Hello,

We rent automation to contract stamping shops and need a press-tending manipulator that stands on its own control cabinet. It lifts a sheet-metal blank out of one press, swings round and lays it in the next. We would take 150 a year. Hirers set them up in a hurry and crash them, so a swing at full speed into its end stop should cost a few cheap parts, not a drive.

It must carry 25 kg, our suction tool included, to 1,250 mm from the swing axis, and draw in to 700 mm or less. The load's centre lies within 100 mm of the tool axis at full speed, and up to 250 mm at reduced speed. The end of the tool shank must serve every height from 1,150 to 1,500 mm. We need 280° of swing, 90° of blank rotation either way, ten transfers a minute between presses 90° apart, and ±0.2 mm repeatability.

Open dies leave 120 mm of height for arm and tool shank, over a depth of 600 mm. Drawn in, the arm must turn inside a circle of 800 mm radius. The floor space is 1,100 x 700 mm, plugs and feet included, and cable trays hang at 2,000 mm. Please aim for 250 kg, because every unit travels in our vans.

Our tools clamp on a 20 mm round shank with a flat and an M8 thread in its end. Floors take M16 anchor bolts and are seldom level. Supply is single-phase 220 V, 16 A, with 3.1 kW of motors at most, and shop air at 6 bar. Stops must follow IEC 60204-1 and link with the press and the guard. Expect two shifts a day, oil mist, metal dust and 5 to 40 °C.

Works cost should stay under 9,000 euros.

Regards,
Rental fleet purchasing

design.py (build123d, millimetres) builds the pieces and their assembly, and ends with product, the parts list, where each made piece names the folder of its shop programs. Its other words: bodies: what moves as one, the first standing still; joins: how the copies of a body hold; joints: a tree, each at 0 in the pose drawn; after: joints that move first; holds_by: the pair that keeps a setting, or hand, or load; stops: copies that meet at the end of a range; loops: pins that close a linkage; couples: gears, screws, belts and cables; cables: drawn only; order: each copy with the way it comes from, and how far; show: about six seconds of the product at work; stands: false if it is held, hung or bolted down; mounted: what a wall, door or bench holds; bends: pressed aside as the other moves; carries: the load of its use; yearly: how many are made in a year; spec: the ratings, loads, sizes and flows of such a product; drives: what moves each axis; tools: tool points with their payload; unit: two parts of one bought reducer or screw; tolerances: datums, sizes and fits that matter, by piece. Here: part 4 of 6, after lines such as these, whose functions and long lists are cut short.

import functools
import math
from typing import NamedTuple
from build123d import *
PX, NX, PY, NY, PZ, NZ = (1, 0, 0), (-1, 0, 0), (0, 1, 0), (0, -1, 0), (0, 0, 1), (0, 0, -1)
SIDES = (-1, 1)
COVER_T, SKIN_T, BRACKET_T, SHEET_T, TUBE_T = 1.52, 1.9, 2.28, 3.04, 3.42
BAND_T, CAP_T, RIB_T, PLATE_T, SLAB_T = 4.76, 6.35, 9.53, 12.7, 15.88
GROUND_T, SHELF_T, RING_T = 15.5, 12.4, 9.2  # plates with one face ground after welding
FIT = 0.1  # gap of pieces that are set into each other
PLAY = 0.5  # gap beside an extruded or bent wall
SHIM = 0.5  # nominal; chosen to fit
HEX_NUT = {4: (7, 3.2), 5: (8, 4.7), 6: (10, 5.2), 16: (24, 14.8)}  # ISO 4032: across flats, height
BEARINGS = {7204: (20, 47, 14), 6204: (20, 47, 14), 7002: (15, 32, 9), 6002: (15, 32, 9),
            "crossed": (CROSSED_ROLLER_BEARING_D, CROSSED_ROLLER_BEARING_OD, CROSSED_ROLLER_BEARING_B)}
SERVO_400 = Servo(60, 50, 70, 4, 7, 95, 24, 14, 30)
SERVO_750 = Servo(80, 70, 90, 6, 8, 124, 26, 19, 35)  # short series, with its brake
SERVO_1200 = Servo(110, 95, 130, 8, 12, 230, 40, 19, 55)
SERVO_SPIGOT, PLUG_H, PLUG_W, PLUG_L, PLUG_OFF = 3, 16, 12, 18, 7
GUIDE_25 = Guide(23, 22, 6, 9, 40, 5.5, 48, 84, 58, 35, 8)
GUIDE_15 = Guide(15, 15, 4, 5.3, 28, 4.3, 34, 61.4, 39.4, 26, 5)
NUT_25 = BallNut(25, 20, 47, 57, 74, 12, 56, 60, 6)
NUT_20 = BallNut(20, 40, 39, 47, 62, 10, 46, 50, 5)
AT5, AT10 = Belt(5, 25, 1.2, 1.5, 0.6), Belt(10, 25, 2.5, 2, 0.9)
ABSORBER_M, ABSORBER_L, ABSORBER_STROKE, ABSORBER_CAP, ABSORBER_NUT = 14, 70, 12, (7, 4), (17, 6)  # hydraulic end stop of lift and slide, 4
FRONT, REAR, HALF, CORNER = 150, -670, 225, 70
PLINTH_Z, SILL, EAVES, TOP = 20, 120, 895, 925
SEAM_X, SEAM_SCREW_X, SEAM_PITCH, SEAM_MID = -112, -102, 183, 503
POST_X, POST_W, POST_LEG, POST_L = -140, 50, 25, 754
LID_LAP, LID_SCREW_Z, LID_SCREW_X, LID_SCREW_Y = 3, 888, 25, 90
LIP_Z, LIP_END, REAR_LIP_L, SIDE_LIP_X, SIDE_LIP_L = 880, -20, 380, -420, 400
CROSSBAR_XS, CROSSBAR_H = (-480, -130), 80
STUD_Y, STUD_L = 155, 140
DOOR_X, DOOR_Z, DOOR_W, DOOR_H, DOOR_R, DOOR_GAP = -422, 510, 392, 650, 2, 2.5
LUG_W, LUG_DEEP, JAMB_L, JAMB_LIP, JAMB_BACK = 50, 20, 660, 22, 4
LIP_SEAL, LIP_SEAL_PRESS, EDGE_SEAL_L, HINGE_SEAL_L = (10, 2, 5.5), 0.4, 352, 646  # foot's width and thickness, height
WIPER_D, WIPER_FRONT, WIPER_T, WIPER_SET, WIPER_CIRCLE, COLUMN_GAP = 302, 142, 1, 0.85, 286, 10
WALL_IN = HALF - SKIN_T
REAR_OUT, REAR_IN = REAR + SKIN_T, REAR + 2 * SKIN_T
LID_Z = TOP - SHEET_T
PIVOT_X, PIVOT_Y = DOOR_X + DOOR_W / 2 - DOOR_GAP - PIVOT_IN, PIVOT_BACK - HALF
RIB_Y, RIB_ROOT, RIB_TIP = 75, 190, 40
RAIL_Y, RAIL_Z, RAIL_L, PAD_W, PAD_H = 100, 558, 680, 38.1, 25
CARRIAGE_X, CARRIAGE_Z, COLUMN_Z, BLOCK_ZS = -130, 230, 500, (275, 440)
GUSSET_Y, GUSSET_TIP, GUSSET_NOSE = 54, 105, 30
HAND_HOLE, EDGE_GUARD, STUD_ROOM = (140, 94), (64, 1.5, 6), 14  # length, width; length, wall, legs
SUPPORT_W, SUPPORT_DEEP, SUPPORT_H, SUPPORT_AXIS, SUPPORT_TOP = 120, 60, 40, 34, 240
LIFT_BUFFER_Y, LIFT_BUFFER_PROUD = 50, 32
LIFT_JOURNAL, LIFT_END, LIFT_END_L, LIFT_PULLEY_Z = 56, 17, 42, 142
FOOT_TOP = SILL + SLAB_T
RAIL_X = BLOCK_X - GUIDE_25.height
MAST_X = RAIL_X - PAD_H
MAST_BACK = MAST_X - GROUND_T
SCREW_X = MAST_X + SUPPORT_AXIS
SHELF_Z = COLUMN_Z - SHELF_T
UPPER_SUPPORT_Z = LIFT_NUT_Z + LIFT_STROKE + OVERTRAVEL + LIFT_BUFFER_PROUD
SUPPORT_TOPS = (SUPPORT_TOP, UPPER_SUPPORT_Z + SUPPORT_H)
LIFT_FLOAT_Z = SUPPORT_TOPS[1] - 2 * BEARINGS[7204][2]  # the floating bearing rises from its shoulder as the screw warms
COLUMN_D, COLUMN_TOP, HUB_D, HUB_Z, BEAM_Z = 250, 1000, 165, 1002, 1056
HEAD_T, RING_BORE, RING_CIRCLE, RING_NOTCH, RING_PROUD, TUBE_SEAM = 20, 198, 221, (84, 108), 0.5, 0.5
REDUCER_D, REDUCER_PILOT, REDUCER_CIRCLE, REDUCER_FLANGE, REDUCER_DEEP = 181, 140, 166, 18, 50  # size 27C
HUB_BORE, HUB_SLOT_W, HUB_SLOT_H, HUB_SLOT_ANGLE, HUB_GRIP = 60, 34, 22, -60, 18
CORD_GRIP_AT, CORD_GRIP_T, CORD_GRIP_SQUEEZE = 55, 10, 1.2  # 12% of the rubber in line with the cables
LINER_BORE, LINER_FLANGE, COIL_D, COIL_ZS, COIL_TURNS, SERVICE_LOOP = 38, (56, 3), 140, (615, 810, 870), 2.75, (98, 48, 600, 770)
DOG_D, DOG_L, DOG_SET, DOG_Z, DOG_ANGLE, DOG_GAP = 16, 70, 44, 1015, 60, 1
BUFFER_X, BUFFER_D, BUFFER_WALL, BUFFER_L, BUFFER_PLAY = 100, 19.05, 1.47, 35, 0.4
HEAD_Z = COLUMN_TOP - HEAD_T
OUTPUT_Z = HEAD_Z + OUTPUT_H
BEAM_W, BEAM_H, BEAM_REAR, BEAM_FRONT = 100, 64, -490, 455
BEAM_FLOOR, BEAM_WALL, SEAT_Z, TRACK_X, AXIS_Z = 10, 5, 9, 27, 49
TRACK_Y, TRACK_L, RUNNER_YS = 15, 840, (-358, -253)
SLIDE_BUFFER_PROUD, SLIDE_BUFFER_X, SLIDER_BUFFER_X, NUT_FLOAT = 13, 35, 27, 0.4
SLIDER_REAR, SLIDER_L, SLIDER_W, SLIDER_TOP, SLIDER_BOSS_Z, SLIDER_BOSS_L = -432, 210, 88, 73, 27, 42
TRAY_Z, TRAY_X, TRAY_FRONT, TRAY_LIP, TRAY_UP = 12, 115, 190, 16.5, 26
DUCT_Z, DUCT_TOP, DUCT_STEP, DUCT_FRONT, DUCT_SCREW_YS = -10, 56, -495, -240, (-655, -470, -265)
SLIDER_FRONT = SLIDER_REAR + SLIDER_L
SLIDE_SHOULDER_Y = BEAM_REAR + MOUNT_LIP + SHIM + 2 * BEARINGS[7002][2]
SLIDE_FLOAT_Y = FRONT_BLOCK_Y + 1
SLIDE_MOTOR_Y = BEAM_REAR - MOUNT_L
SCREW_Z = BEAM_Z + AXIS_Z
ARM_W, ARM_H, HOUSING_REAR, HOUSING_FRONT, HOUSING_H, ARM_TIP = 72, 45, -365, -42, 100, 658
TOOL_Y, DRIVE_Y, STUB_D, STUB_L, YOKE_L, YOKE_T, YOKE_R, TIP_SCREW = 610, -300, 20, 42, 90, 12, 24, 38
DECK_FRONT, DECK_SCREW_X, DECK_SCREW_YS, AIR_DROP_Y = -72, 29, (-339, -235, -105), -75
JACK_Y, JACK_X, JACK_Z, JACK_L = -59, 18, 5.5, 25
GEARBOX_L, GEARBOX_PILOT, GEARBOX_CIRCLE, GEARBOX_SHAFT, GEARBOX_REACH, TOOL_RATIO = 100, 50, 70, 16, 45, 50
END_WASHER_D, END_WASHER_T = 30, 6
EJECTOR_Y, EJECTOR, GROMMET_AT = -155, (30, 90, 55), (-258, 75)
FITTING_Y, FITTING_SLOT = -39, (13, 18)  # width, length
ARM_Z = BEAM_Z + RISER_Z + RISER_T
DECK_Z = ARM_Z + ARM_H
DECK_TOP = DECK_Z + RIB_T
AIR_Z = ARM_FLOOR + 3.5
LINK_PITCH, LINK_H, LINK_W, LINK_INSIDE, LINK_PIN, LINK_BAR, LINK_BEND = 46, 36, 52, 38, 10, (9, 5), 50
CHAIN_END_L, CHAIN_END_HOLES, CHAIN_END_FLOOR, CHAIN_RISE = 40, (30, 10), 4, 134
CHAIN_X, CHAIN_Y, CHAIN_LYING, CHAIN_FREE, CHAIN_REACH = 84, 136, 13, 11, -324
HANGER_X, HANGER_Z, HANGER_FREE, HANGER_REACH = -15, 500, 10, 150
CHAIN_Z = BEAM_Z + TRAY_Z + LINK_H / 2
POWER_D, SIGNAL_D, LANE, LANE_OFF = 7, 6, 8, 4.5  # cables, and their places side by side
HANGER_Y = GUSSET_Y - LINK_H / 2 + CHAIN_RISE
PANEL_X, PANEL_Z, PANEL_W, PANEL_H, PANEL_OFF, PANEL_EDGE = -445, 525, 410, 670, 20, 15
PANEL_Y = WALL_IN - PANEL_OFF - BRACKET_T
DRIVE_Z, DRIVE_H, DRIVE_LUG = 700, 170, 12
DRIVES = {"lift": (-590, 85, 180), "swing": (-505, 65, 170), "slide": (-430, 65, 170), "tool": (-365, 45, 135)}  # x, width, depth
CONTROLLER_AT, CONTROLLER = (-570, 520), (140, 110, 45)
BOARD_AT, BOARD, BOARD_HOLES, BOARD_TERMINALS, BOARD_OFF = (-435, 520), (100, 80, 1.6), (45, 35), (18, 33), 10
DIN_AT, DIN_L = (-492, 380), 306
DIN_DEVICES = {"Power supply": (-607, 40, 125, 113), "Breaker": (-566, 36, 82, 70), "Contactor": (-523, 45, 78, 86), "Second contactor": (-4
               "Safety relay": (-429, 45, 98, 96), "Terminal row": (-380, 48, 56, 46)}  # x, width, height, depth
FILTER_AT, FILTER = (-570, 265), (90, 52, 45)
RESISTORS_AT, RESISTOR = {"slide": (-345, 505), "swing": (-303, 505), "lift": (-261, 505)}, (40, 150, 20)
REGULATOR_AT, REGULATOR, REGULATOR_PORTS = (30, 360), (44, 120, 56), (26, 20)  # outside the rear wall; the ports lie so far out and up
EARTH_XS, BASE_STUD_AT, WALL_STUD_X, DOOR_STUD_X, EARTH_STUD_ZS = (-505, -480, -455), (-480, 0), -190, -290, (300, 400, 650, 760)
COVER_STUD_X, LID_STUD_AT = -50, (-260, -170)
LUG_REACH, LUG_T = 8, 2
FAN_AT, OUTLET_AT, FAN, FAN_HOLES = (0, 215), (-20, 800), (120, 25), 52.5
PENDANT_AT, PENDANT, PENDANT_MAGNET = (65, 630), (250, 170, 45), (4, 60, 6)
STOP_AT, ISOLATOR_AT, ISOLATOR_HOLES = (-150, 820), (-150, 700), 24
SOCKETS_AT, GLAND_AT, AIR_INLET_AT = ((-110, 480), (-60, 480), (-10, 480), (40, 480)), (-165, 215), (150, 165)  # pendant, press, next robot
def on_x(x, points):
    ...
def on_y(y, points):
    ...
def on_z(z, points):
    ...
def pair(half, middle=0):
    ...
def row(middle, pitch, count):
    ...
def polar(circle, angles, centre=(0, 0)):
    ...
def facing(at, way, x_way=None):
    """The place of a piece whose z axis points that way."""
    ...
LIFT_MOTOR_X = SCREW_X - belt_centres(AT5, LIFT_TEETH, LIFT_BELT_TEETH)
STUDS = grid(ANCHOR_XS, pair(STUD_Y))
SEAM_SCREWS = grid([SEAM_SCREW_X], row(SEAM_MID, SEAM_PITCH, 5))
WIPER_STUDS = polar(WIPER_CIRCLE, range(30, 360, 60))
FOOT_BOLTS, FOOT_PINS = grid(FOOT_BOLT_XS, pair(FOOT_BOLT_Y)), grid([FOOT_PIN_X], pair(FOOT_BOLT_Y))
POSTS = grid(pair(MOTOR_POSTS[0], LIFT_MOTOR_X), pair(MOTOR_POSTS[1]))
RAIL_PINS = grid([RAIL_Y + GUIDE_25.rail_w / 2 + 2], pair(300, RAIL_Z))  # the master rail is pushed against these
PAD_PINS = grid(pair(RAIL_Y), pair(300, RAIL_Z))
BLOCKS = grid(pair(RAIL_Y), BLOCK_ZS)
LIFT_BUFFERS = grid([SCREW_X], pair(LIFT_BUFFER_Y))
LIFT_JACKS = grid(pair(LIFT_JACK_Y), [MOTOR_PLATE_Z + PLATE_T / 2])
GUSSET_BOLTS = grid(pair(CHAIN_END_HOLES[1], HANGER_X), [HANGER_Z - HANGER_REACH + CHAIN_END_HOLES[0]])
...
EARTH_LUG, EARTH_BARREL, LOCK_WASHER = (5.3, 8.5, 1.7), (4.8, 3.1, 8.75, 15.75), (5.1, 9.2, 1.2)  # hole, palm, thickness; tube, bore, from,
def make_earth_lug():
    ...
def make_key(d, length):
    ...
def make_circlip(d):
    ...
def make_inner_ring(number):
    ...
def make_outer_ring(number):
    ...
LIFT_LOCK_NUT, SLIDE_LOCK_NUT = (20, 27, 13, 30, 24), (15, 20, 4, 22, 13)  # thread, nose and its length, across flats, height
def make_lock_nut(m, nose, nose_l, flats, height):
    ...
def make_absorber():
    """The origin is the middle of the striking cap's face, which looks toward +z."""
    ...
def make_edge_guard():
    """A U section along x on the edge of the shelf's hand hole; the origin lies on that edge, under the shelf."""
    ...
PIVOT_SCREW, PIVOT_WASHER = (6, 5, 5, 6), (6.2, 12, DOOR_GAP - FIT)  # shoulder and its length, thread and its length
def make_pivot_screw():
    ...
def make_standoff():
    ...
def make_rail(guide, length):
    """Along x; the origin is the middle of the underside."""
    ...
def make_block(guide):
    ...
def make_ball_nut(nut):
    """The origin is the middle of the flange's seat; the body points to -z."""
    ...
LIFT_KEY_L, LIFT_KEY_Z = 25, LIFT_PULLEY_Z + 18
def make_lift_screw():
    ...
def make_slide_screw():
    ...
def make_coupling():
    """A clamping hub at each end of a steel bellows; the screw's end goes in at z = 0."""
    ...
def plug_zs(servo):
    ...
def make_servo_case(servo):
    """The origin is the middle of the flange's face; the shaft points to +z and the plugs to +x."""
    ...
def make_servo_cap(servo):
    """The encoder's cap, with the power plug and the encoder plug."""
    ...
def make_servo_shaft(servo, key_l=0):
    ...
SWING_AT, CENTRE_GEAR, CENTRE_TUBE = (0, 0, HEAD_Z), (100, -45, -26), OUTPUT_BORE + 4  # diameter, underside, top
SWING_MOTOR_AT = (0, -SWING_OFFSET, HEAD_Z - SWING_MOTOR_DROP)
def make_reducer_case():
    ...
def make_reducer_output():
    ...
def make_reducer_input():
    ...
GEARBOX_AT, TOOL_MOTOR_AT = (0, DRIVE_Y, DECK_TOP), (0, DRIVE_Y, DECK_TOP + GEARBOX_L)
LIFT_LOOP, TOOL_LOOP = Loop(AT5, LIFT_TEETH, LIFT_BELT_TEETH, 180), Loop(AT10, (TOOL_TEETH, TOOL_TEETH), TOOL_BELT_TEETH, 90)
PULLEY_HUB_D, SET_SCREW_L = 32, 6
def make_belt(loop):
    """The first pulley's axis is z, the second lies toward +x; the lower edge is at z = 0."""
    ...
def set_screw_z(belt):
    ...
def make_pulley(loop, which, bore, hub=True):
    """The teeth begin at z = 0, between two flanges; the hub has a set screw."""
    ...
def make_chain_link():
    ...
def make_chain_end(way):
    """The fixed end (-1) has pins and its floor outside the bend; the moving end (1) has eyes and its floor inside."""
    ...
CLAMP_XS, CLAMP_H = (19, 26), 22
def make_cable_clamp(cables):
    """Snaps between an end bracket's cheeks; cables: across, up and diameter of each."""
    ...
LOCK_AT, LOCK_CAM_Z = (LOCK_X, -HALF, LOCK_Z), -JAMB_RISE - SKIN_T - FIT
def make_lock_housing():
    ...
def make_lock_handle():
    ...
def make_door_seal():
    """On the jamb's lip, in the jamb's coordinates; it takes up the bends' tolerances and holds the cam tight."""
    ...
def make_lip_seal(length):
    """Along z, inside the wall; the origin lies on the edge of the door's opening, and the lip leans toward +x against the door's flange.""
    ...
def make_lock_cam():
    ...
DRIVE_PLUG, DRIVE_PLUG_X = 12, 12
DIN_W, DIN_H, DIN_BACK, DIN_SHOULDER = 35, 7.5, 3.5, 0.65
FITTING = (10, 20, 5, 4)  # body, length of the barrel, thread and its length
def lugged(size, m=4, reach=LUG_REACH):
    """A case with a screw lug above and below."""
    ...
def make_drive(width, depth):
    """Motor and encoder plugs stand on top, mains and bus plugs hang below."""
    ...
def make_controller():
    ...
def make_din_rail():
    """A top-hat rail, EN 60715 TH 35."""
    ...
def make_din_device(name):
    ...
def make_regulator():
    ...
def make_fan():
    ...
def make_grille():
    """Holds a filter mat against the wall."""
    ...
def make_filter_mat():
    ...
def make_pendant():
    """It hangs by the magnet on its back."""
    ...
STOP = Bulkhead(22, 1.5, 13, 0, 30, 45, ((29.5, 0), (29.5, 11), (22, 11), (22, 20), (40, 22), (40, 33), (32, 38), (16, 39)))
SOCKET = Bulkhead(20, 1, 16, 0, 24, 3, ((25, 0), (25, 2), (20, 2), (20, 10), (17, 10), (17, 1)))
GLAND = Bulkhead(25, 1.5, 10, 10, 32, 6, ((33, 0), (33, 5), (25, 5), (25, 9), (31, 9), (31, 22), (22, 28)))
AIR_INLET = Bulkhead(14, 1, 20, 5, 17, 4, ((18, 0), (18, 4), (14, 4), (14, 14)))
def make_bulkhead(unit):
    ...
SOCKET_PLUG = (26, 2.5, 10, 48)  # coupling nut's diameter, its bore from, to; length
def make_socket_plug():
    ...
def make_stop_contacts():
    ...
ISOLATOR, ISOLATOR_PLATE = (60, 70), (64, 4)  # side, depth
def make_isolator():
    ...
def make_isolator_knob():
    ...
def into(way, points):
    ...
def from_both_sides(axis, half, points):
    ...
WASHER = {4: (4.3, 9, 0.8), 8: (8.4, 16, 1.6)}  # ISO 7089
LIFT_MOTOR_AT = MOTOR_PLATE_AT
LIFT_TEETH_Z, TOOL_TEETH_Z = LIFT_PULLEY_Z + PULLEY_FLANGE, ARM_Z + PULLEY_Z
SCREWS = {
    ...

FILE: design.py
    "Tip screw": ("ISO7380 M4x10", "arm", into(NY, on_y(ARM_TIP + COVER_T, PORTS))),
    "Deck screw": ("ISO4762 M4x18", "arm", into(NZ, on_z(DECK_TOP + WASHER[4][2], DECK_SCREWS))),
    "Jack block screw": ("ISO4762 M5x20", "arm", into(NZ, on_z(DECK_Z + PLATE_T, JACK_BOLTS))),
    "Deck jack screw": (f"ISO4026 M5x{JACK_L}", "arm", into(NY, on_y(DECK_FRONT + JACK_L, JACKS))),
    "Gearbox screw": ("ISO10642 M5x20", "arm", into(PZ, on_z(DECK_Z, GEARBOX_BOLTS))),
    "Tool motor screw": ("ISO4762 M4x16", "arm", into(NZ, on_z(TOOL_MOTOR_AT[2] + SERVO_400.flange, TOOL_MOTOR_BOLTS))),
    "Ejector screw": ("ISO4762 M4x10", "arm", into(NZ, on_z(DECK_TOP + LUG_T, EJECTOR_BOLTS))),
    "Housing screw": ("ISO7380 M4x8", "arm", from_both_sides(0, ARM_W / 2, HOUSING_SCREWS) + into(PY, on_y(HOUSING_REAR, PORTS))),
    "Hatch screw": ("ISO7380 M4x6", "arm", into(PX, on_x(-ARM_W / 2 - COVER_T, HATCH_SCREWS))),
    "Bracket screw": ("ISO7380 M4x10", "arm", into(NX, on_x(ARM_W / 2 + TUBE_T, BRACKET_SCREWS))),
    "Bracket end screw": ("ISO4762 M4x14", "arm", into(NZ, on_z(BRACKET_AT[2] + CHAIN_END_FLOOR, ARM_END_BOLTS))),
    "Drive pulley set screw": ("ISO4026 M5x6", "tool pulley", into(NY, [(0, DRIVE_Y + GEARBOX_SHAFT / 2 + SET_SCREW_L, TOOL_TEETH_Z + set_screw_z(AT10))])),
    "Spindle screw": ("ISO10642 M8x20", "spindle", into(NZ, [(0, TOOL_Y, ARM_Z + PULLEY_ZS[1] + END_WASHER_T)])),
}


def back(way):
    return [-u for u in way]


def screws(name):
    standard, _, seats = SCREWS[name]
    return [facing(at, back(way)) * make_screw(standard) for at, way in seats]


# ================================================================ drag chains
class Chain(NamedTuple):
    """plane: its origin is the first free pivot, x runs along the fixed run and y toward the moving one."""

    name: str
    fixed: str
    moving: str
    plane: Plane
    lying: int
    free: int
    reach: float  # of the moving pivot along x, as drawn
    way: int  # along x, of the axis that pulls it
    radius: tuple  # of the loop as drawn, and its growth for each millimetre of travel

    def headings(self, travel=0):
        """In degrees: the lying links, the free links and the moving end."""
        reach, radius = self.reach + self.way * travel, self.radius[0] + self.radius[1] * travel
        length = self.free * LINK_PITCH
        start, sag = (length - math.pi * radius + reach) / 2, 0.05
        for _ in range(200):
            angles = [min(max(((k + 0.5) * LINK_PITCH - start) / radius, 0), math.pi - sag) for k in range(self.free)]
            start += 0.4 * (reach - LINK_PITCH * sum(map(math.cos, angles)))
            sag += 0.5 * (CHAIN_RISE - LINK_PITCH * sum(map(math.sin, angles))) / (length - start - 2.5 * radius)
        return [0] * self.lying + [math.degrees(a) for a in angles] + [180]

    def planes(self):
        """Of each link and the moving end, with the origin on its first pivot."""
        at, planes = self.plane.from_local_coords((-self.lying * LINK_PITCH, 0, 0)), []
        for heading in self.headings():
            way = self.plane.x_dir.rotate(Axis((0, 0, 0), self.plane.z_dir), heading)
            planes.append(Plane(at, x_dir=way, z_dir=self.plane.z_dir))
            at = at + way * LINK_PITCH
        return planes

    def body(self, k):
        return self.fixed if k < self.lying else self.moving if k == self.lying + self.free else f"{self.name} link {k + 1}"

    def bends(self, travel=0):
        headings = self.headings(travel)
        return [b - a for a, b in zip([0] + headings, headings)]

    def joints(self):
        planes, bends = self.planes(), self.bends()
        return [{"name": self.body(k), "type": "hinge", "on": self.body(k - 1), "moves": self.body(k), "at": list(planes[k].origin), "axis": list(self.plane.z_dir),
                 "range": [-bends[k] - (3 if k > self.lying else 0), LINK_BEND - bends[k]], "limp": True} for k in range(self.lying, self.lying + self.free)]

    def loop(self):
        last = self.lying + self.free
        return {"between": [self.body(last - 1), self.moving], "at": list(self.planes()[last].origin), "axis": list(self.plane.z_dir)}

    def pose(self, travel):
        """The hinges' values at that travel; two are left to close the loop."""
        drawn, moved = self.bends(), self.bends(travel)
        return {self.body(k): round(moved[k] - drawn[k], 2) for k in range(self.lying, self.lying + self.free) if k - self.lying not in (2, 6)}

    def clamps(self):
        """The places of the cable clamps in both end brackets."""
        first, *_, last = self.planes()
        return [Location(plane) * Pos(way * sum(CLAMP_XS) / 2, 0, 0) for way, plane in zip(SIDES, (first, last))]

    def lane(self, across, up=0):
        """A cable's points in the middle of each link."""
        return [[self.body(k), list(plane.from_local_coords((LINK_PITCH / 2, up, across))), list(plane.x_dir)] for k, plane in enumerate(self.planes()[:-1])]


ARM_CHAIN = Chain("arm chain", "beam", "arm", Plane((CHAIN_X, CHAIN_Y, CHAIN_Z), x_dir=PY, z_dir=PX), CHAIN_LYING, CHAIN_FREE, CHAIN_REACH, 1, (56, 1 / 64))
LIFT_CHAIN = Chain("lift chain", "frame", "carriage", Plane((HANGER_X, HANGER_Y, HANGER_Z), x_dir=NZ, z_dir=NX), 0, HANGER_FREE, HANGER_REACH, -1, (CHAIN_RISE / 2, 0))


# ================================================================ cables and tubes
MAINS_D, FEED_D, WIRE_D, CABLE_BEND = 10, 8, 4, 3.4
DUCT_LANE_Z, DUCT_LANE_X, DUCT_TURN_Y = BEAM_Z - 1, BEAM_W / 2 + 6, -600


def run(body, d, *corners):
    """A cable's points along straight runs with round bends."""
    corners = [Vector(corner) for corner in corners]
    ways = [(b - a).normalized() for a, b in zip(corners, corners[1:])]
    points = [(corners[0], ways[0])]
    for corner, way_in, way_out in zip(corners[1:], ways, ways[1:]):
        lead = CABLE_BEND * d * math.tan(math.radians(way_in.get_angle(way_out)) / 2)
        points += [(corner - way_in * lead, way_in), (corner + way_out * lead, way_out)]
    points.append((corners[-1], ways[-1]))
    return [[body, list(at), list(way)] for at, way in points]


def cable(d, through, finish="black rubber"):
    return {"d": d, "finish": finish, "through": through}


def on_panel(at, out, dx=0, dz=0):
    return (at[0] + dx, PANEL_Y - out, at[1] + dz)


def drive_plug(name, side):
    """side: 1 the motor's plug, -1 the encoder's."""
    return (DRIVES[name][0] + side * DRIVE_PLUG_X, HANGER_Y + side * LANE_OFF, DRIVE_Z + DRIVE_H / 2 + DRIVE_PLUG)


def motor_plug(servo, place, side, face):
    """face: 0 toward the encoder's cap, 1 toward the flange."""
    return tuple((place * Pos(servo.frame / 2 + PLUG_H / 2, side * PLUG_OFF, plug_zs(servo)[face])).position)


LIFT_MOTOR, SWING_MOTOR = facing(LIFT_MOTOR_AT, NZ, NX), facing(SWING_MOTOR_AT, PZ, PX)
SLIDE_MOTOR, TOOL_MOTOR = facing((0, SLIDE_MOTOR_Y, SCREW_Z), PY, NZ), facing(TOOL_MOTOR_AT, NZ, PY)
PAIRS = {"swing": 852, "slide": 842, "tool": 832, "air": 818}  # the height at which each pair of cables crosses the cabinet
LIFT_CHAIN_CABLES = [(across, -side * LANE_OFF, POWER_D if side > 0 and name != "air" else SIGNAL_D) for name, across in zip(PAIRS, row(0, LANE, 4)) for side in SIDES]
ARM_CHAIN_CABLES = list(zip(row(0, LANE, 4), 4 * [0], (POWER_D, SIGNAL_D, SIGNAL_D, SIGNAL_D)))


def to_column(name, side, d, *start):
    """From the panel through the lift chain and the shelf."""
    across = LANE * (list(PAIRS).index(name) - 1.5)
    x, y, z = HANGER_X - across, HANGER_Y + side * LANE_OFF, PAIRS[name]
    through = run("frame", d, *start, (start[-1][0], y, z), (x, y, z), (x, y, HANGER_Z + CHAIN_END_L / 2)) + LIFT_CHAIN.lane(across, -side * LANE_OFF)
    y -= CHAIN_RISE + 2 * side * LANE_OFF
    return through + run("carriage", d, (x, y, HANGER_Z - HANGER_REACH + CHAIN_END_L / 2), (x, y, COLUMN_Z + 15))


@functools.cache
def coil():
    """Stations along the bundle's slack coil in the column: place, way, and the way across it. The bundle has no twist in the middle of the swing."""
    (low, high, end), count, stations, across = COIL_ZS, round(8 * COIL_TURNS), [], Vector(NX)
    turns = [(*polar(COIL_D * (1 - (k / count) ** 6), [180 + 45 * k])[0], low + (high - low) * (0.6 * k / count + 0.4 * (k / count) ** 6)) for k in range(count)]
    middle = Spline((HANGER_X - LANE / 2, HANGER_Y - CHAIN_RISE, COLUMN_Z + 15), *turns, (0, 0, end), tangents=(PZ, PZ), tangent_scalars=(1, 1))
    for k in range(1, 241):
        way = middle % (k / 240)
        across = (across - way * across.dot(way)).normalized()
        stations.append((middle @ (k / 240), way, across))
    twist = math.degrees(math.atan2(across.X, across.Y)) + HUB_SLOT_ANGLE
    return [(at, way, across.rotate(Axis((0, 0, 0), way), twist * (k + 1) / 240)) for k, (at, way, across) in enumerate(stations)][7::8]


def to_duct(name, side, d, lane, *start):
    """On round the coil, which takes up the swing, through the reducer and the hub, and back under the tray."""
    across, along = LANE * (list(PAIRS).index(name) - 2), -side * LANE_OFF

    def spot(angle, reach, z):
        return tuple(Vector(reach, across, z).rotate(Axis.Z, angle))

    x, z, slot = DUCT_LANE_X + LANE * lane, BEAM_Z - HUB_SLOT_H / 2 + side * LANE_OFF, math.radians(HUB_SLOT_ANGLE)
    turn = spot(HUB_SLOT_ANGLE, (x + across * math.sin(slot)) / math.cos(slot), z)
    return (to_column(name, side, d, *start) + [["carriage", list(at + aside * across + aside.cross(way) * along), list(way)] for at, way, aside in coil()]
            + run("beam", d, spot(HUB_SLOT_ANGLE, along, HEAD_Z - REDUCER_DEEP), spot(HUB_SLOT_ANGLE, along, z), turn, (x, -180, z), (x, DUCT_FRONT + 15, DUCT_LANE_Z), (x, DUCT_FRONT, DUCT_LANE_Z)))


def to_housing(name, side, d, lane, *start):
    """On round the turn in the cable box, through the arm's chain and the grommet. Returns the points, and the last one."""
    x, low, high = DUCT_LANE_X + LANE * lane, DUCT_LANE_Z - 2, DUCT_LANE_Z + 48
    y, z, end_y, end_z = GROMMET_AT[0] - (lane % 2 - 0.5) * LANE, ARM_Z + GROMMET_AT[1] + (1 if name == "tool" else -1) * LANE_OFF, CHAIN_Y + CHAIN_REACH, CHAIN_Z + CHAIN_RISE
    chain_y, inside = CHAIN_Y - CHAIN_LYING * LINK_PITCH, (ARM_W / 2 - 4, y, z)
    return (to_duct(name, side, d, lane, *start) + run("beam", d, (x, DUCT_STEP, low), (x, DUCT_TURN_Y, low), (x, DUCT_TURN_Y, high), (x, DUCT_TURN_Y + 35, high), (x, chain_y - CHAIN_END_L, CHAIN_Z), (x, chain_y - 10, CHAIN_Z))
            + ARM_CHAIN.lane(x - CHAIN_X) + run("arm", d, (x, end_y, end_z), (x, end_y - CLAMP_XS[1] - 6, end_z), (x, y, z), inside)), inside


def motor_cables(side, d):
    """side 1: the four motor cables, three of them with a brake's two cores; side -1: the four encoder cables. The swing's have 300 mm to spare, to be plugged in above the column."""
    x, y, _ = plug = drive_plug("lift", side)
    lift = motor_plug(SERVO_1200, LIFT_MOTOR, -side, 0)
    high, low = PAIRS["tool"], lift[2] + 110 + side * LANE
    yield run("frame", d, plug, (x, y, high), (x, lift[1], high), (x, lift[1], low), (lift[0], lift[1], low), lift)
    swing, through = motor_plug(SERVO_750, SWING_MOTOR, -side, 0), to_column("swing", side, d, drive_plug("swing", side))
    (x, y, z), (out, half, low, high) = through[-1][1], SERVICE_LOOP
    out += side * LANE / 2
    yield through + run("carriage", d, (x, y, z + 5), (x, y, z + 40), (out, half, low), (out, half, high), (out, 0, high), (out, 0, low), (out, -half, low), (out, -half, high - 60), (*swing[:2], high), swing)
    lane, (plug_x, plug_y, _) = (side + 1) // 2, motor_plug(SERVO_750, SLIDE_MOTOR, -side, 1)
    x, y, z = DUCT_LANE_X + LANE * lane, DUCT_TURN_Y - side * LANE_OFF, DUCT_LANE_Z
    yield to_duct("slide", side, d, lane, drive_plug("slide", side)) + run("beam", d, (x, DUCT_STEP, z), (x, y, z), (plug_x, y, z), (plug_x, plug_y, z))
    (through, (x, y, z)), tool = to_housing("tool", side, d, 2 + (side < 0), drive_plug("tool", side)), motor_plug(SERVO_400, TOOL_MOTOR, side, 1)
    yield through + run("arm", d, (x - 1, y, z), (tool[0], y, z), (tool[0], y, z + 35), (*tool[:2], z + 75), tool)[1:]


def regulator_port(side):
    """side: -1 the inlet, 1 the outlet."""
    return (REAR_OUT - REGULATOR_PORTS[0], REGULATOR_AT[0] + side * REGULATOR[0] / 2, REGULATOR_AT[1] + REGULATOR_PORTS[1])


def ejector_leads():
    """The air tube from the union in the rear wall, and the lead of the ejector's valves and vacuum switch from the controller."""
    (air_y, air_z), rise, lane_y = AIR_INLET_AT, MAST_BACK - 22, HANGER_Y + LANE_OFF
    port = on_panel(CONTROLLER_AT, PANEL_Y - HANGER_Y + LANE_OFF, 50, CONTROLLER[1] / 2)
    tube = ((REAR_OUT + AIR_INLET.neck, air_y, air_z), (REAR + 60, air_y, air_z), (REAR + 110, lane_y, air_z), (rise, lane_y, air_z))
    for side, lane, start in ((1, 4, tube), (-1, 5, (port, (*port[:2], port[2] + 22), (rise - 25, port[1], port[2] + 22)))):
        through, (x, y, z) = to_housing("air", side, SIGNAL_D, lane, *start)
        yield through + run("arm", SIGNAL_D, (x - 1, y, z), (side * PLUG_OFF, y, z), (side * PLUG_OFF, EJECTOR_Y - EJECTOR[1] / 2, z))

def vacuum_tube():
    """It lies on the arm's floor, between the belt's runs."""
    high, low = DECK_TOP + 30, ARM_Z + AIR_Z
    return run("arm", SIGNAL_D, (0, EJECTOR_Y + EJECTOR[1] / 2, high), (0, AIR_DROP_Y, high), (0, AIR_DROP_Y, low), (0, TOOL_Y + FITTING_Y - FITTING[1], low))


def din_terminal(name, end, dx=0):
    x, _, height, depth = DIN_DEVICES[name]
    return on_panel((x, DIN_AT[1]), DIN_SHOULDER * depth, dx, end * (height / 2 - 9))


def jumper(d, start, end, y, finish="grey rubber"):
    """Between two terminals that face the door, by way of the plane at y."""
    return cable(d, run("frame", d, start, (start[0], y, start[2]), (end[0], y, end[2]), end), finish)


def from_wall(d, start, x, end, finish="grey rubber"):
    """From a unit in the rear wall to a terminal that faces the door."""
    return cable(d, run("frame", d, start, (x, *start[1:]), (x, start[1], end[2]), (end[0], 20, end[2]), end), finish)


# Each lug's place: z points away from the sheet, x along its wire.
PANEL_EARTHS = [facing(on_panel(at, 0), NY, NZ) for at in EARTH_SCREWS]
FRAME_STUDS = [facing((*BASE_STUD_AT, SILL), PZ, PY), *[facing((WALL_STUD_X, -WALL_IN, z), PY, way) for z, way in zip(EARTH_STUD_ZS, 2 * (NZ, PZ))],
               facing((COVER_STUD_X, -WALL_IN, EARTH_STUD_ZS[2]), PY, NZ), facing((*LID_STUD_AT, LID_Z), NZ, PX)]
DOOR_STUD, ON_STUD = facing((DOOR_STUD_X, -WALL_IN, EARTH_STUD_ZS[1]), PY, PZ), Pos(0, 0, WELD_STUD[3])
FRAME_LUGS = PANEL_EARTHS + [stud * ON_STUD for stud in FRAME_STUDS]


def from_lug(place):
    """The end of a lug's barrel, and a point straight behind it."""
    return [tuple((place * Pos(EARTH_BARREL[3] + x, 0, EARTH_BARREL[0] / 2 + FIT)).position) for x in (0, 26)]


def earth_wires():
    """From the mains cable to the panel, from there to the base and to the shell, and from the shell to the door, the front cover and the lid."""
    mains, to_base, to_shell, base, shell, to_door, to_cover, to_lid, cover, lid = map(from_lug, FRAME_LUGS)
    door, (y, z), low, inside = from_lug(DOOR_STUD * ON_STUD), GLAND_AT, SILL + 35, 45 - HALF
    yield run("frame", WIRE_D, (REAR_OUT + GLAND.neck, y + 3, z), (-560, -100, z), (mains[1][0], 60, mains[1][2]), *mains[::-1])
    yield run("frame", WIRE_D, *to_base, (to_base[1][0], 120, to_base[1][2]), (base[1][0], 80, base[1][2]), base[0])
    yield run("frame", WIRE_D, *to_shell, (to_shell[1][0], 140, to_shell[1][2]), (to_shell[1][0], 100, low), (to_shell[1][0], inside, low), (WALL_STUD_X, inside, low), *shell[::-1])
    top = (PIVOT_X, inside, to_door[1][2] + 50)
    yield (run("frame", WIRE_D, *to_door, (WALL_STUD_X, *top[1:]), top) + run("door", WIRE_D, top, (DOOR_STUD_X, *top[1:]), *door[::-1])[1:])
    yield run("frame", WIRE_D, *to_cover, *[(x, inside, cover[1][2] - 50) for x in (WALL_STUD_X, COVER_STUD_X)], *cover[::-1])
    yield run("frame", WIRE_D, *to_lid, (WALL_STUD_X, lid[1][1], LIP_Z - 30), (WALL_STUD_X, *lid[1][1:]), lid[0])


DRIVE_FOOT = DRIVE_Z - DRIVE_H / 2 - DRIVE_PLUG


def drive_pin(name, side, out, dx=0):
    """On the plugs under a drive; side: -1 power, 1 signals."""
    return on_panel((DRIVES[name][0], DRIVE_FOOT), out, side * DRIVE_PLUG_X + dx)


def to_drive(d, start, z, pin, finish):
    """From a terminal that faces the door, across at that height, and up into a drive's plug."""
    corners = [start, (start[0], pin[1], start[2]), (start[0], pin[1], z), (*pin[:2], z), pin]
    return cable(d, run("frame", d, *[at for at, before in zip(corners, [None, *corners]) if at != before]), finish)


def drive_to_drive(side, out, finish):
    for a, b in zip(DRIVES, list(DRIVES)[1:]):
        a, b = drive_pin(a, side, out, 3), drive_pin(b, side, out, -3)
        yield cable(WIRE_D, run("frame", WIRE_D, a, (*a[:2], DRIVE_FOOT - 18), (*b[:2], DRIVE_FOOT - 18), b), finish)


def power_wiring():
    filter_in, filter_out = (on_panel(FILTER_AT, FILTER[2], dx) for dx in pair(35))
    riser, (gland_y, gland_z), (switch_y, switch_z) = REAR_IN + 50, GLAND_AT, ISOLATOR_AT
    yield cable(MAINS_D, run("frame", MAINS_D, (REAR_OUT - 40, gland_y, gland_z), (riser, gland_y, gland_z), (riser, gland_y, switch_z - ISOLATOR[0] / 2)))
    yield from (cable(WIRE_D, through, "green rubber") for through in earth_wires())
    yield from_wall(FEED_D, (REAR_IN + ISOLATOR[1], switch_y, switch_z), -555, din_terminal("Breaker", 1), "black rubber")
    yield jumper(FEED_D, din_terminal("Breaker", -1), filter_in, 115, "black rubber")
    yield jumper(FEED_D, filter_out, din_terminal("Contactor", -1, -12), 105, "black rubber")
    yield jumper(FEED_D, din_terminal("Contactor", 1), din_terminal("Second contactor", -1, -12), 108, "black rubber")
    yield jumper(WIRE_D, filter_out, din_terminal("Power supply", -1), 60, "black rubber")
    for name, dx, z in zip(DRIVES, row(0, LANE, 4), (490, 505, 505, 490)):
        yield to_drive(POWER_D, din_terminal("Second contactor", 1, dx), z, drive_pin(name, -1, 104), "black rubber")
    yield to_drive(WIRE_D, din_terminal("Power supply", 1, -14), 465, drive_pin("lift", -1, 88, -3), "black rubber")
    yield from drive_to_drive(-1, 88, "black rubber")
    for k, (name, at) in enumerate(RESISTORS_AT.items()):
        start = on_panel(at, RESISTOR[2], 0, 55 - 10 * k)
        yield to_drive(WIRE_D, start, start[2], drive_pin(name, -1, 96), "red rubber")


def control_wiring():
    port = [on_panel(CONTROLLER_AT, CONTROLLER[2] + 8, dx, dz) for dz in pair(CONTROLLER[1] / 2 - 15) for dx in row(-20, 20, 4)]
    board = [on_panel(BOARD_AT, BOARD_OFF + BOARD[2], dx, dz) for dz in pair(BOARD_TERMINALS[1]) for dx in pair(BOARD_TERMINALS[0])]
    sockets = [(REAR_OUT + SOCKET.neck, y, z) for y, z in SOCKETS_AT]
    yield to_drive(WIRE_D, port[4], port[4][2], drive_pin("lift", 1, 72, -3), "#6a3d9a plastic")
    yield from drive_to_drive(1, 72, "#6a3d9a plastic")
    yield to_drive(WIRE_D, din_terminal("Safety relay", 1, 18), 455, drive_pin("tool", 1, 80, 3), "red rubber")
    yield from drive_to_drive(1, 80, "red rubber")
    yield jumper(WIRE_D, din_terminal("Power supply", 1, 14), din_terminal("Terminal row", 1, 18), 84, "blue rubber")
    for dx, end, y in ((6, board[0], 130), (-6, port[0], 90)):
        yield jumper(WIRE_D, din_terminal("Terminal row", 1, dx), end, y, "blue rubber")
    yield jumper(WIRE_D, din_terminal("Terminal row", -1, -6), din_terminal("Safety relay", -1, 12), 96, "blue rubber")
    for name, dx, y in (("Contactor", 0, 88), ("Second contactor", -12, 96)):
        yield jumper(WIRE_D, din_terminal("Safety relay", -1, dx), din_terminal(name, -1, 14), y, "red rubber")
    yield jumper(WIRE_D, port[7], board[3], 125)
    yield jumper(WIRE_D, din_terminal("Safety relay", 1, 9), port[3], 112)
    yield from_wall(WIRE_D, (REAR_IN + STOP.nut_h, *STOP_AT), -530, din_terminal("Safety relay", 1, -18), "yellow rubber")
    yield from_wall(WIRE_D, (REAR_IN + FAN[1], FAN_AT[0] - 55, FAN_AT[1] - 30), -580, din_terminal("Power supply", 1, 4), "blue rubber")
    for socket, end in zip(sockets, (port[1], board[1], board[2])):
        yield cable(SIGNAL_D, run("frame", SIGNAL_D, socket, (end[0], *socket[1:]), (end[0], 90, end[2]), end), "grey rubber")
    for socket, end in ((sockets[0], din_terminal("Safety relay", 1, -9)), (sockets[3], din_terminal("Safety relay", 1))):
        yield cable(WIRE_D, run("frame", WIRE_D, socket, (-560, *socket[1:]), (end[0], 50, end[2]), end), "yellow rubber")


def outside_leads():
    """The pendant's cable, the shop's air hose, and the tube from the regulator to the union."""
    (y, z), out, start = SOCKETS_AT[0], REAR_OUT - 100, (REAR_OUT - PENDANT[2] / 2, PENDANT_AT[0] + 45, PENDANT_AT[1] - PENDANT[1] / 2)
    yield cable(FEED_D, run("frame", FEED_D, start, (*start[:2], start[2] - 40), (out, start[1], z - 60), (out, y, z - 60), (out, y, z), (REAR_OUT - SOCKET_PLUG[3], y, z)))
    inlet, outlet, (y, z), out = regulator_port(-1), regulator_port(1), AIR_INLET_AT, REAR_OUT - 60
    yield cable(FEED_D, run("frame", FEED_D, (inlet[0], inlet[1] - 60, inlet[2]), inlet), "blue plastic")
    yield cable(SIGNAL_D, run("frame", SIGNAL_D, outlet, (outlet[0], y - 50, outlet[2]), (out, y, outlet[2] - 70), (out, y, z), (REAR_OUT - AIR_INLET.outside[-1][1], y, z)), "blue plastic")


# ================================================================ assembly
FLIP = Rot(180, 0, 0)
DOOR_PIVOT_PLACES = [Pos(PIVOT_X, PIVOT_Y, DOOR_Z + s * DOOR_H / 2) * Rot(0, 90 + 90 * s, 0) for s in SIDES]
LOCK = facing(LOCK_AT, NY, PX)
FIXED_BEARING_ZS = [SUPPORT_TOP - k * BEARINGS[7204][2] for k in (1, 2)]
FIXED_BEARING_YS = [SLIDE_SHOULDER_Y - k * BEARINGS[7002][2] for k in (0, 1, 2)]
JAMB = Pos(DOOR_X - DOOR_W / 2 - JAMB_BACK, -WALL_IN, DOOR_Z)
ON_LUG, ON_WASHER = Pos(0, 0, EARTH_LUG[2]), Pos(0, 0, EARTH_LUG[2] + LOCK_WASHER[2])
STUD_NUT_ZS = (SLAB_T, SILL - PLATE_T - HEX_NUT[16][1], SILL)
LIFT_BUFFER_SEATS = [Pos(x, y, z) * turn for z, turn in ((SUPPORT_TOP, Rot()), (UPPER_SUPPORT_Z, FLIP)) for x, y in LIFT_BUFFERS]


def panel_place(at, out=0):
    return facing(on_panel(at, out), NY, PX)


def outside_wall(at):
    return facing((REAR_OUT, *at), NX, NY)


def inside_wall(at):
    return facing((REAR_IN, *at), PX, PY)


def on_screw(y, way):
    return facing((0, y, SCREW_Z), way, PZ)


if __name__ == "__main__":
    link, rail, block, track, runner = make_chain_link(), make_rail(GUIDE_25, RAIL_L), make_block(GUIDE_25), make_rail(GUIDE_15, TRACK_L), make_block(GUIDE_15)
    case_750, cap_750, drive_750 = make_servo_case(SERVO_750), make_servo_cap(SERVO_750), make_drive(*DRIVES["swing"][1:])
    stud_nut, small_nut, plinth, post, support = make_nut(16, *HEX_NUT[16]), make_stop_nut(), make_rear_plinth(), make_seam_post(), make_screw_support()
    anchor, gusset, ring, absorber, grille = make_anchor_plate(), make_gusset(), make_column_ring(), make_absorber(), make_grille()
    earth_stud, earth_lug, earth_washer, earth_nut = make_weld_stud(), make_earth_lug(), make_ring(*LOCK_WASHER), make_nut(5, *HEX_NUT[5])
    assembly = Compound(children=[
        Pos(BASE_AT) * make_base_plate(),  # Base plate-1
        *[Pos(x, 0, BASE_AT[2]) * make_crossbar() for x in CROSSBAR_XS],  # Crossbar
        Pos(0, 0, PLINTH_Z) * make_front_plinth(),  # Front plinth-1
        *[Pos(REAR, s * HALF, (SILL + PLINTH_Z) / 2) * Rot(90 + 90 * s, 0, 0) * plinth for s in SIDES],  # Rear plinth
        *[Pos(x, y, 0) * Rot(0, 0, 180 * (y > 0)) * anchor for x, y in STUDS],  # Anchor plate
        *[Pos(x, y, STUD_L) * make_screw(f"ROD M16x{STUD_L}") for x, y in STUDS],  # Leg stud
        *[Pos(x, y, z) * stud_nut for z in STUD_NUT_ZS for x, y in STUDS],  # Stud nut
        Pos(FOOT_AT) * make_mast_foot(),  # Mast foot-1
        Pos(MAST_AT) * make_mast_plate(),  # Mast plate-1
        *[Pos(MAST_BACK, y, FOOT_TOP) * make_mast_rib() for y in pair(RIB_Y)],  # Mast rib
        *[Pos(x, y, SILL - 11) * make_pin(8, 26) for x, y in FOOT_PINS],  # Foot dowel
        *[Pos(MAST_X, y, RAIL_Z) * make_rail_pad() for y in pair(RAIL_Y)],  # Rail pad
        *[facing((MAST_X - 12, y, z), PX) * make_pin(6, 35) for y, z in PAD_PINS],  # Pad dowel
        *[facing((RAIL_X - 8, y, z), PX) * make_pin(4, 12) for y, z in RAIL_PINS],  # Rail pin
        *[facing((RAIL_X, y, RAIL_Z), PX, PZ) * rail for y in pair(RAIL_Y)],  # Lift rail
        *[facing((RAIL_X, y, z), PX, PZ) * block for y, z in BLOCKS],  # Lift block
        *[Pos(SCREW_X, 0, z) * support for z in SUPPORT_TOPS],  # Screw support
        *[Pos(SCREW_X, 0, z) * make_support_cap() for z in SUPPORT_TOPS],  # Support cap
        *[place * Pos(0, 0, LIFT_BUFFER_PROUD) * absorber for place in LIFT_BUFFER_SEATS],  # Lift buffer
        *[place * make_nut(ABSORBER_M, *ABSORBER_NUT) for place in LIFT_BUFFER_SEATS],  # Lift buffer nut
        *[Pos(SCREW_X, 0, z) * make_outer_ring(7204) for z in FIXED_BEARING_ZS],  # Lift thrust bearing outer
        *[Pos(SCREW_X, 0, z) * make_inner_ring(7204) for z in FIXED_BEARING_ZS],  # Lift thrust bearing inner
        Pos(SCREW_X, 0, LIFT_FLOAT_Z) * make_outer_ring(6204),  # Lift top bearing outer-1
        Pos(SCREW_X, 0, LIFT_FLOAT_Z) * make_inner_ring(6204),  # Lift top bearing inner-1
        Pos(SCREW_X, 0, LIFT_FLOAT_Z + BEARINGS[6204][2]) * make_circlip(20),  # Lift circlip-1
        Pos(SUPPORT_AT) * make_lift_screw(),  # Lift screw-1
        Pos(SCREW_X, 0, FIXED_BEARING_ZS[1]) * FLIP * make_lock_nut(*LIFT_LOCK_NUT),  # Lift lock nut-1
        Pos(SCREW_X, 0, LIFT_KEY_Z) * make_key(LIFT_END, LIFT_KEY_L),  # Lift key-1
        Pos(SCREW_X, 0, LIFT_TEETH_Z) * make_pulley(LIFT_LOOP, 0, LIFT_END),  # Screw pulley-1
        Pos(LIFT_MOTOR_X, 0, LIFT_TEETH_Z) * make_pulley(LIFT_LOOP, 1, SERVO_1200.shaft),  # Motor pulley-1
        Pos(SCREW_X, 0, LIFT_TEETH_Z + 0.5) * Rot(0, 0, LIFT_LOOP.heading) * make_belt(LIFT_LOOP),  # Lift belt-1
        *[Pos(x, y, FOOT_TOP) * make_motor_post() for x, y in POSTS],  # Motor post
        Pos(MOTOR_PLATE_AT) * make_motor_plate(),  # Motor plate-1
        *[Pos(x, y, LIFT_MOTOR_AT[2]) * make_ring(*WASHER[8]) for x, y in POSTS],  # Post washer
        *[facing(at, PX) * make_nut(6, *HEX_NUT[6]) for at in on_x(MAST_X, LIFT_JACKS)],  # Lift jack nut
        LIFT_MOTOR * make_servo_case(SERVO_1200),  # Lift motor-1
        LIFT_MOTOR * make_servo_cap(SERVO_1200),  # Lift encoder-1
        facing(LIFT_MOTOR_AT, NZ, PX) * make_servo_shaft(SERVO_1200, 30),  # Lift motor shaft-1
        Pos(NUT_BRACKET_AT) * make_ball_nut(NUT_25),  # Lift nut-1
        Pos(NUT_BRACKET_AT) * make_nut_bracket(),  # Nut bracket-1
        Pos(CARRIAGE_AT) * make_carriage_plate(),  # Carriage plate-1
        Pos(SHELF_AT) * make_shelf(),  # Shelf-1
        Pos(HANGER_X, HAND_HOLE[1] / 2, SHELF_Z) * make_edge_guard(),  # Edge guard-1
        *[Pos(CARRIAGE_X, y, SHELF_Z) * gusset for y in (GUSSET_Y + WASHER[4][2], -GUSSET_Y - WASHER[4][2] - RIB_T)],  # Gusset
        *[facing(at, PY) * make_ring(*WASHER[4]) for at in on_y(GUSSET_Y, GUSSET_BOLTS)],  # Chain end washer
        Pos(HANGER_AT) * make_chain_hanger(),  # Chain hanger-1
        Location(LIFT_CHAIN.planes()[0]) * make_chain_end(-1),  # Lift chain fixed end-1
        *[Location(plane) * link for plane in LIFT_CHAIN.planes()[:-1]],  # Lift chain link
        Location(LIFT_CHAIN.planes()[-1]) * make_chain_end(1),  # Lift chain moving end-1
        LIFT_CHAIN.clamps()[0] * make_cable_clamp(LIFT_CHAIN_CABLES),  # Hanger cable clamp-1
        LIFT_CHAIN.clamps()[1] * make_cable_clamp(LIFT_CHAIN_CABLES),  # Carriage cable clamp-1
        Pos(0, 0, COLUMN_Z + RING_PROUD) * make_column_tube(),  # Column tube-1
        *[place * ring for place in (Pos(0, 0, COLUMN_Z + RING_T) * Rot(0, 180, 0), Pos(0, 0, HEAD_Z - RING_T))],  # Column ring
        *[Pos(x, y, z - 11) * make_pin(8, 20) for z in (COLUMN_Z, HEAD_Z + 2) for x, y in RING_PINS],  # Column dowel
        Pos(SWING_AT) * make_column_head(),  # Column head-1
        STOP_PLACE * make_swing_stop_block(),  # Swing stop block-1
        STOP_PLACE * facing((BUFFER_X, -BUFFER_L / 2, BUFFER_Z), PY) * make_swing_buffer(),  # Swing buffer-1
        *[STOP_PLACE * facing((BUFFER_X, s * BUFFER_L / 2, BUFFER_Z), (0, s, 0)) * make_swing_buffer_cap() for s in SIDES],  # Swing buffer cap
        Pos(SWING_AT) * make_reducer_case(),  # Reducer case-1
        Pos(SWING_AT) * make_reducer_output(),  # Reducer output-1
        Pos(0, 0, OUTPUT_Z) * make_bore_liner(),  # Bore liner-1
        SWING_MOTOR * make_reducer_input(),  # Reducer input gear-1
        SWING_MOTOR * case_750,  # Swing motor-1
        SWING_MOTOR * cap_750,  # Swing encoder-1
        SWING_MOTOR * make_servo_shaft(SERVO_750, 25),  # Swing motor shaft-1
        Pos(wall_at(-1)) * make_door_wall(),  # Door wall-1
        Pos(wall_at(1)) * make_far_wall(),  # Far wall-1
        Pos(REAR_WALL_AT) * make_rear_wall(),  # Rear wall-1
        *[Pos(POST_X, s * WALL_IN, SEAM_MID) * Rot(90 + 90 * s, 0, 0) * post for s in SIDES],  # Seam post
        *[facing(at, (0, -s, 0)) * make_clinch_nut(4) for s in SIDES for at in on_y(s * (WALL_IN - SHEET_T), SEAM_SCREWS)],  # Seam nut
        JAMB * make_jamb(),  # Jamb-1
        JAMB * make_door_seal(),  # Door seal-1
        *[facing((DOOR_X - (DOOR_W - EDGE_SEAL_L) / 2, -WALL_IN, DOOR_Z + s * DOOR_H / 2), (s, 0, 0), (0, 0, -s)) * make_lip_seal(EDGE_SEAL_L) for s in SIDES],  # Door edge seal
        facing((DOOR_X + DOOR_W / 2, -WALL_IN, DOOR_Z), NZ, NX) * make_lip_seal(HINGE_SEAL_L),  # Door hinge seal-1
        *[facing((PANEL_X, WALL_IN, z + s * PANEL_RAIL_LIP / 2), (-s, 0, 0), (0, 0, -s)) * make_panel_rail() for s, z in zip(SIDES, PANEL_RAIL_ZS)],  # Panel rail
        *[place * make_hinge_lug() for place in DOOR_PIVOT_PLACES],  # Hinge lug
        *[place * make_ring(*PIVOT_WASHER) for place in DOOR_PIVOT_PLACES],  # Pivot washer
        *[place * make_pivot_screw() for place in DOOR_PIVOT_PLACES],  # Pivot screw
        Pos(DOOR_AT) * make_door(),  # Door-1
        LOCK * make_lock_housing(),  # Lock housing-1
        LOCK * make_lock_handle(),  # Lock handle-1
        LOCK * make_lock_cam(),  # Lock cam-1
        Pos(COVER_AT) * make_front_cover(),  # Front cover-1
        Pos(LID_AT) * make_lid_plate(),  # Lid plate-1
        Pos(0, 0, EAVES) * make_lid_rim(),  # Lid rim-1
        Pos(REAR - LID_LAP, 0, EAVES) * make_lid_end(),  # Lid end-1
        Pos(LIP_AT) * make_front_lip(),  # Front lip-1
        Pos(REAR_LIP_AT) * make_rear_lip(),  # Rear lip-1
        *[Pos(SIDE_LIP_X, y, LIP_Z) * make_side_lip() for y in pair(WALL_IN - PLAY - SHEET_T / 2)],  # Side lip
        *[Pos(x, y, TOP) * FLIP * make_stud(4, 15) for x, y in WIPER_STUDS],  # Wiper stud
        Pos(0, 0, LID_Z - WIPER_T) * make_wiper(),  # Wiper-1
        Pos(0, 0, LID_Z - WIPER_SET - SKIN_T) * make_wiper_ring(),  # Wiper ring-1
        *[Pos(x, y, LID_Z - WIPER_SET - SKIN_T) * FLIP * small_nut for x, y in WIPER_STUDS],  # Wiper nut
        Pos(PANEL_AT) * make_panel(),  # Panel-1
        *[facing(at, PY) * make_clinch_nut(5) for at in on_y(PANEL_Y + BRACKET_T, PANEL_NUTS[5])],  # Panel nut
        *[facing(at, PY) * make_clinch_nut(4) for at in on_y(PANEL_Y + BRACKET_T, PANEL_NUTS[4])],  # Lug nut
        *[facing(at, PY) * make_clinch_nut(3) for at in on_y(PANEL_Y + BRACKET_T, PANEL_NUTS[3])],  # Standoff nut
        *[facing(at, PY) * make_clinch_nut(5) for at in on_y(PANEL_Y + 2 * BRACKET_T, PANEL_SCREWS)],  # Panel rail nut
        *[place * earth_stud for place in FRAME_STUDS],  # Earth stud
        *[place * earth_lug for place in FRAME_LUGS],  # Earth lug
        *[place * ON_LUG * earth_washer for place in FRAME_LUGS],  # Earth lock washer
        *[place * ON_STUD * ON_WASHER * earth_nut for place in FRAME_STUDS],  # Earth nut
        DOOR_STUD * earth_stud,  # Door earth stud-1
        DOOR_STUD * ON_STUD * earth_lug,  # Door earth lug-1
        DOOR_STUD * ON_STUD * ON_LUG * earth_washer,  # Door earth lock washer-1
        DOOR_STUD * ON_STUD * ON_WASHER * earth_nut,  # Door earth nut-1
        panel_place((DRIVES["lift"][0], DRIVE_Z)) * make_drive(*DRIVES["lift"][1:]),  # Lift drive-1
        panel_place((DRIVES["swing"][0], DRIVE_Z)) * drive_750,  # Swing drive-1

        panel_place((DRIVES["slide"][0], DRIVE_Z)) * drive_750,  # Slide drive-1
        panel_place((DRIVES["tool"][0], DRIVE_Z)) * make_drive(*DRIVES["tool"][1:]),  # Tool drive-1
        panel_place(CONTROLLER_AT) * make_controller(),  # Controller-1
        panel_place((DIN_DEVICES["Power supply"][0], DIN_AT[1])) * make_din_device("Power supply"),  # Power supply-1
        *[panel_place(at) * make_standoff() for at in BOARD_SCREWS],  # Standoff
        panel_place(BOARD_AT, BOARD_OFF) * make_interface_board(),  # Interface board-1
        panel_place(DIN_AT) * make_din_rail(),  # DIN rail-1
        panel_place((DIN_DEVICES["Breaker"][0], DIN_AT[1])) * make_din_device("Breaker"),  # Breaker-1
        panel_place((DIN_DEVICES["Contactor"][0], DIN_AT[1])) * make_din_device("Contactor"),  # Contactor-1
        panel_place((DIN_DEVICES["Second contactor"][0], DIN_AT[1])) * make_din_device("Second contactor"),  # Second contactor-1
        panel_place((DIN_DEVICES["Safety relay"][0], DIN_AT[1])) * make_din_device("Safety relay"),  # Safety relay-1
        panel_place((DIN_DEVICES["Terminal row"][0], DIN_AT[1])) * make_din_device("Terminal row"),  # Terminal row-1
        panel_place(FILTER_AT) * lugged(FILTER),  # Mains filter-1
        *[panel_place(at) * lugged(RESISTOR) for at in RESISTORS_AT.values()],  # Braking resistor
        outside_wall(REGULATOR_AT) * make_regulator(),  # Air regulator-1
        *[inside_wall(at) * small_nut for at in REGULATOR_SCREWS],  # Regulator nut
        inside_wall(FAN_AT) * make_fan(),  # Fan-1
        *[inside_wall(at) * Pos(0, 0, FAN[1]) * small_nut for at in FAN_SCREWS],  # Fan nut
        *[outside_wall(at) * grille for at in (FAN_AT, OUTLET_AT)],  # Filter grille
        *[outside_wall(at) * make_filter_mat() for at in (FAN_AT, OUTLET_AT)],  # Filter mat
        *[inside_wall(at) * small_nut for at in OUTLET_SCREWS],  # Outlet nut
        outside_wall(STOP_AT) * make_bulkhead(STOP),  # Stop button-1
        inside_wall(STOP_AT) * make_stop_contacts(),  # Stop contacts-1
        inside_wall(ISOLATOR_AT) * make_isolator(),  # Isolator-1
        outside_wall(ISOLATOR_AT) * make_isolator_knob(),  # Isolator knob-1
        *[outside_wall(at) * make_bulkhead(SOCKET) for at in SOCKETS_AT],  # Socket
        *[inside_wall(at) * make_nut(SOCKET.thread, SOCKET.flats, SOCKET.nut_h) for at in SOCKETS_AT],  # Socket nut
        *[outside_wall(at) * make_socket_plug() for at in SOCKETS_AT],  # Socket plug
        outside_wall(PENDANT_AT) * make_ring(*PENDANT_MAGNET),  # Pendant magnet-1
        outside_wall(PENDANT_AT) * Pos(0, 0, PENDANT_MAGNET[2]) * make_pendant(),  # Pendant-1
        outside_wall(GLAND_AT) * make_bulkhead(GLAND),  # Mains gland-1
        inside_wall(GLAND_AT) * make_nut(GLAND.thread, GLAND.flats, GLAND.nut_h),  # Gland nut-1
        outside_wall(AIR_INLET_AT) * make_bulkhead(AIR_INLET),  # Air inlet-1
        inside_wall(AIR_INLET_AT) * make_nut(AIR_INLET.thread, AIR_INLET.flats, AIR_INLET.nut_h),  # Air inlet nut-1
        Pos(HUB_AT) * make_swing_hub(),  # Swing hub-1
        facing(Vector(DOG_WAY) * (HUB_D / 2 - DOG_SET) + (0, 0, DOG_Z), DOG_WAY) * make_pin(DOG_D, DOG_L),  # Swing dog-1
        Rot(0, 0, HUB_SLOT_ANGLE) * facing((CORD_GRIP_AT, 0, BEAM_Z - HUB_SLOT_H / 2), PX, PY) * make_cord_grip(),  # Cord grip-1
        Pos(*BEAM_PINS[0], BEAM_Z - LONG_PIN[0]) * make_pin(6, sum(LONG_PIN)),  # Beam dowel-1
        diamond_at(BEAM_PINS, BEAM_Z) * make_diamond_pin(6, *LONG_PIN),  # Beam diamond pin-1
        Pos(BEAM_AT) * make_beam(),  # Beam-1
        *[facing((x, TRACK_Y, BEAM_Z + SEAT_Z), PZ, PY) * track for x in pair(TRACK_X)],  # Slide rail
        *[facing((x, y, BEAM_Z + SEAT_Z), PZ, PY) * runner for x, y in RUNNERS],  # Slide block
        Pos(SLIDER_AT) * make_slider(),  # Slider-1
        on_screw(SLIDER_REAR, NY) * make_ball_nut(NUT_20),  # Slide nut-1
        on_screw(SLIDE_SHOULDER_Y, PY) * make_slide_screw(),  # Slide screw-1
        Pos(REAR_BLOCK_AT) * make_rear_block(),  # Rear block-1
        Pos(FRONT_BLOCK_AT) * make_front_block(),  # Front block-1
        *[facing((s * BEAM_W / 2, *CROSS_PINS[0]), (-s, 0, 0)) * make_pin(8, 20) for s in SIDES],  # Cross pin
        *[facing(at, PY) * absorber for at in on_y(REAR_BLOCK_FACE + SLIDE_BUFFER_PROUD, SLIDE_BUFFERS)],  # Slide buffer
        *[facing(at, PY) * absorber for at in on_y(SLIDER_FRONT + SLIDE_BUFFER_PROUD, SLIDER_BUFFERS)],  # Slider buffer
        *[facing(at, PY) * make_pin(6, 20) for at in on_y(SLIDER_REAR - NUT_20.flange_t, SLIDE_BUFFERS)],  # Strike pin
        *[on_screw(y, NY) * make_outer_ring(7002) for y in FIXED_BEARING_YS[:2]],  # Slide thrust bearing outer
        *[on_screw(y, NY) * make_inner_ring(7002) for y in FIXED_BEARING_YS[:2]],  # Slide thrust bearing inner
        on_screw(FIXED_BEARING_YS[2], NY) * make_ring(26, BEARINGS[7002][1] - 2 * FIT, SHIM),  # Bearing shim-1
        on_screw(FIXED_BEARING_YS[2], NY) * make_lock_nut(*SLIDE_LOCK_NUT),  # Slide lock nut-1
        on_screw(SLIDE_FLOAT_Y, PY) * make_outer_ring(6002),  # Slide front bearing outer-1
        on_screw(SLIDE_FLOAT_Y, PY) * make_inner_ring(6002),  # Slide front bearing inner-1
        on_screw(SLIDE_FLOAT_Y + BEARINGS[6002][2], PY) * make_circlip(15),  # Slide circlip-1
        on_screw(COUPLING_Y, NY) * make_coupling(),  # Coupling-1
        Pos(REAR_BLOCK_AT) * make_motor_mount(),  # Motor mount-1
        SLIDE_MOTOR * case_750,  # Slide motor-1
        SLIDE_MOTOR * cap_750,  # Slide encoder-1
        SLIDE_MOTOR * make_servo_shaft(SERVO_750),  # Slide motor shaft-1
        Pos(STRIP_AT) * make_cover_strip(),  # Cover strip-1
        Pos(HOOD_AT) * make_motor_hood(),  # Motor hood-1
        Pos(TRAY_AT) * make_chain_tray(),  # Chain tray-1
        *[facing(at, way) * make_clinch_nut(4) for at, way in into(NX, on_x(TRAY_X - SKIN_T, DUCT_SCREWS)) + into(NZ, on_z(TRAY_AT[2] - SKIN_T, TRAY_END_BOLTS))],  # Tray nut
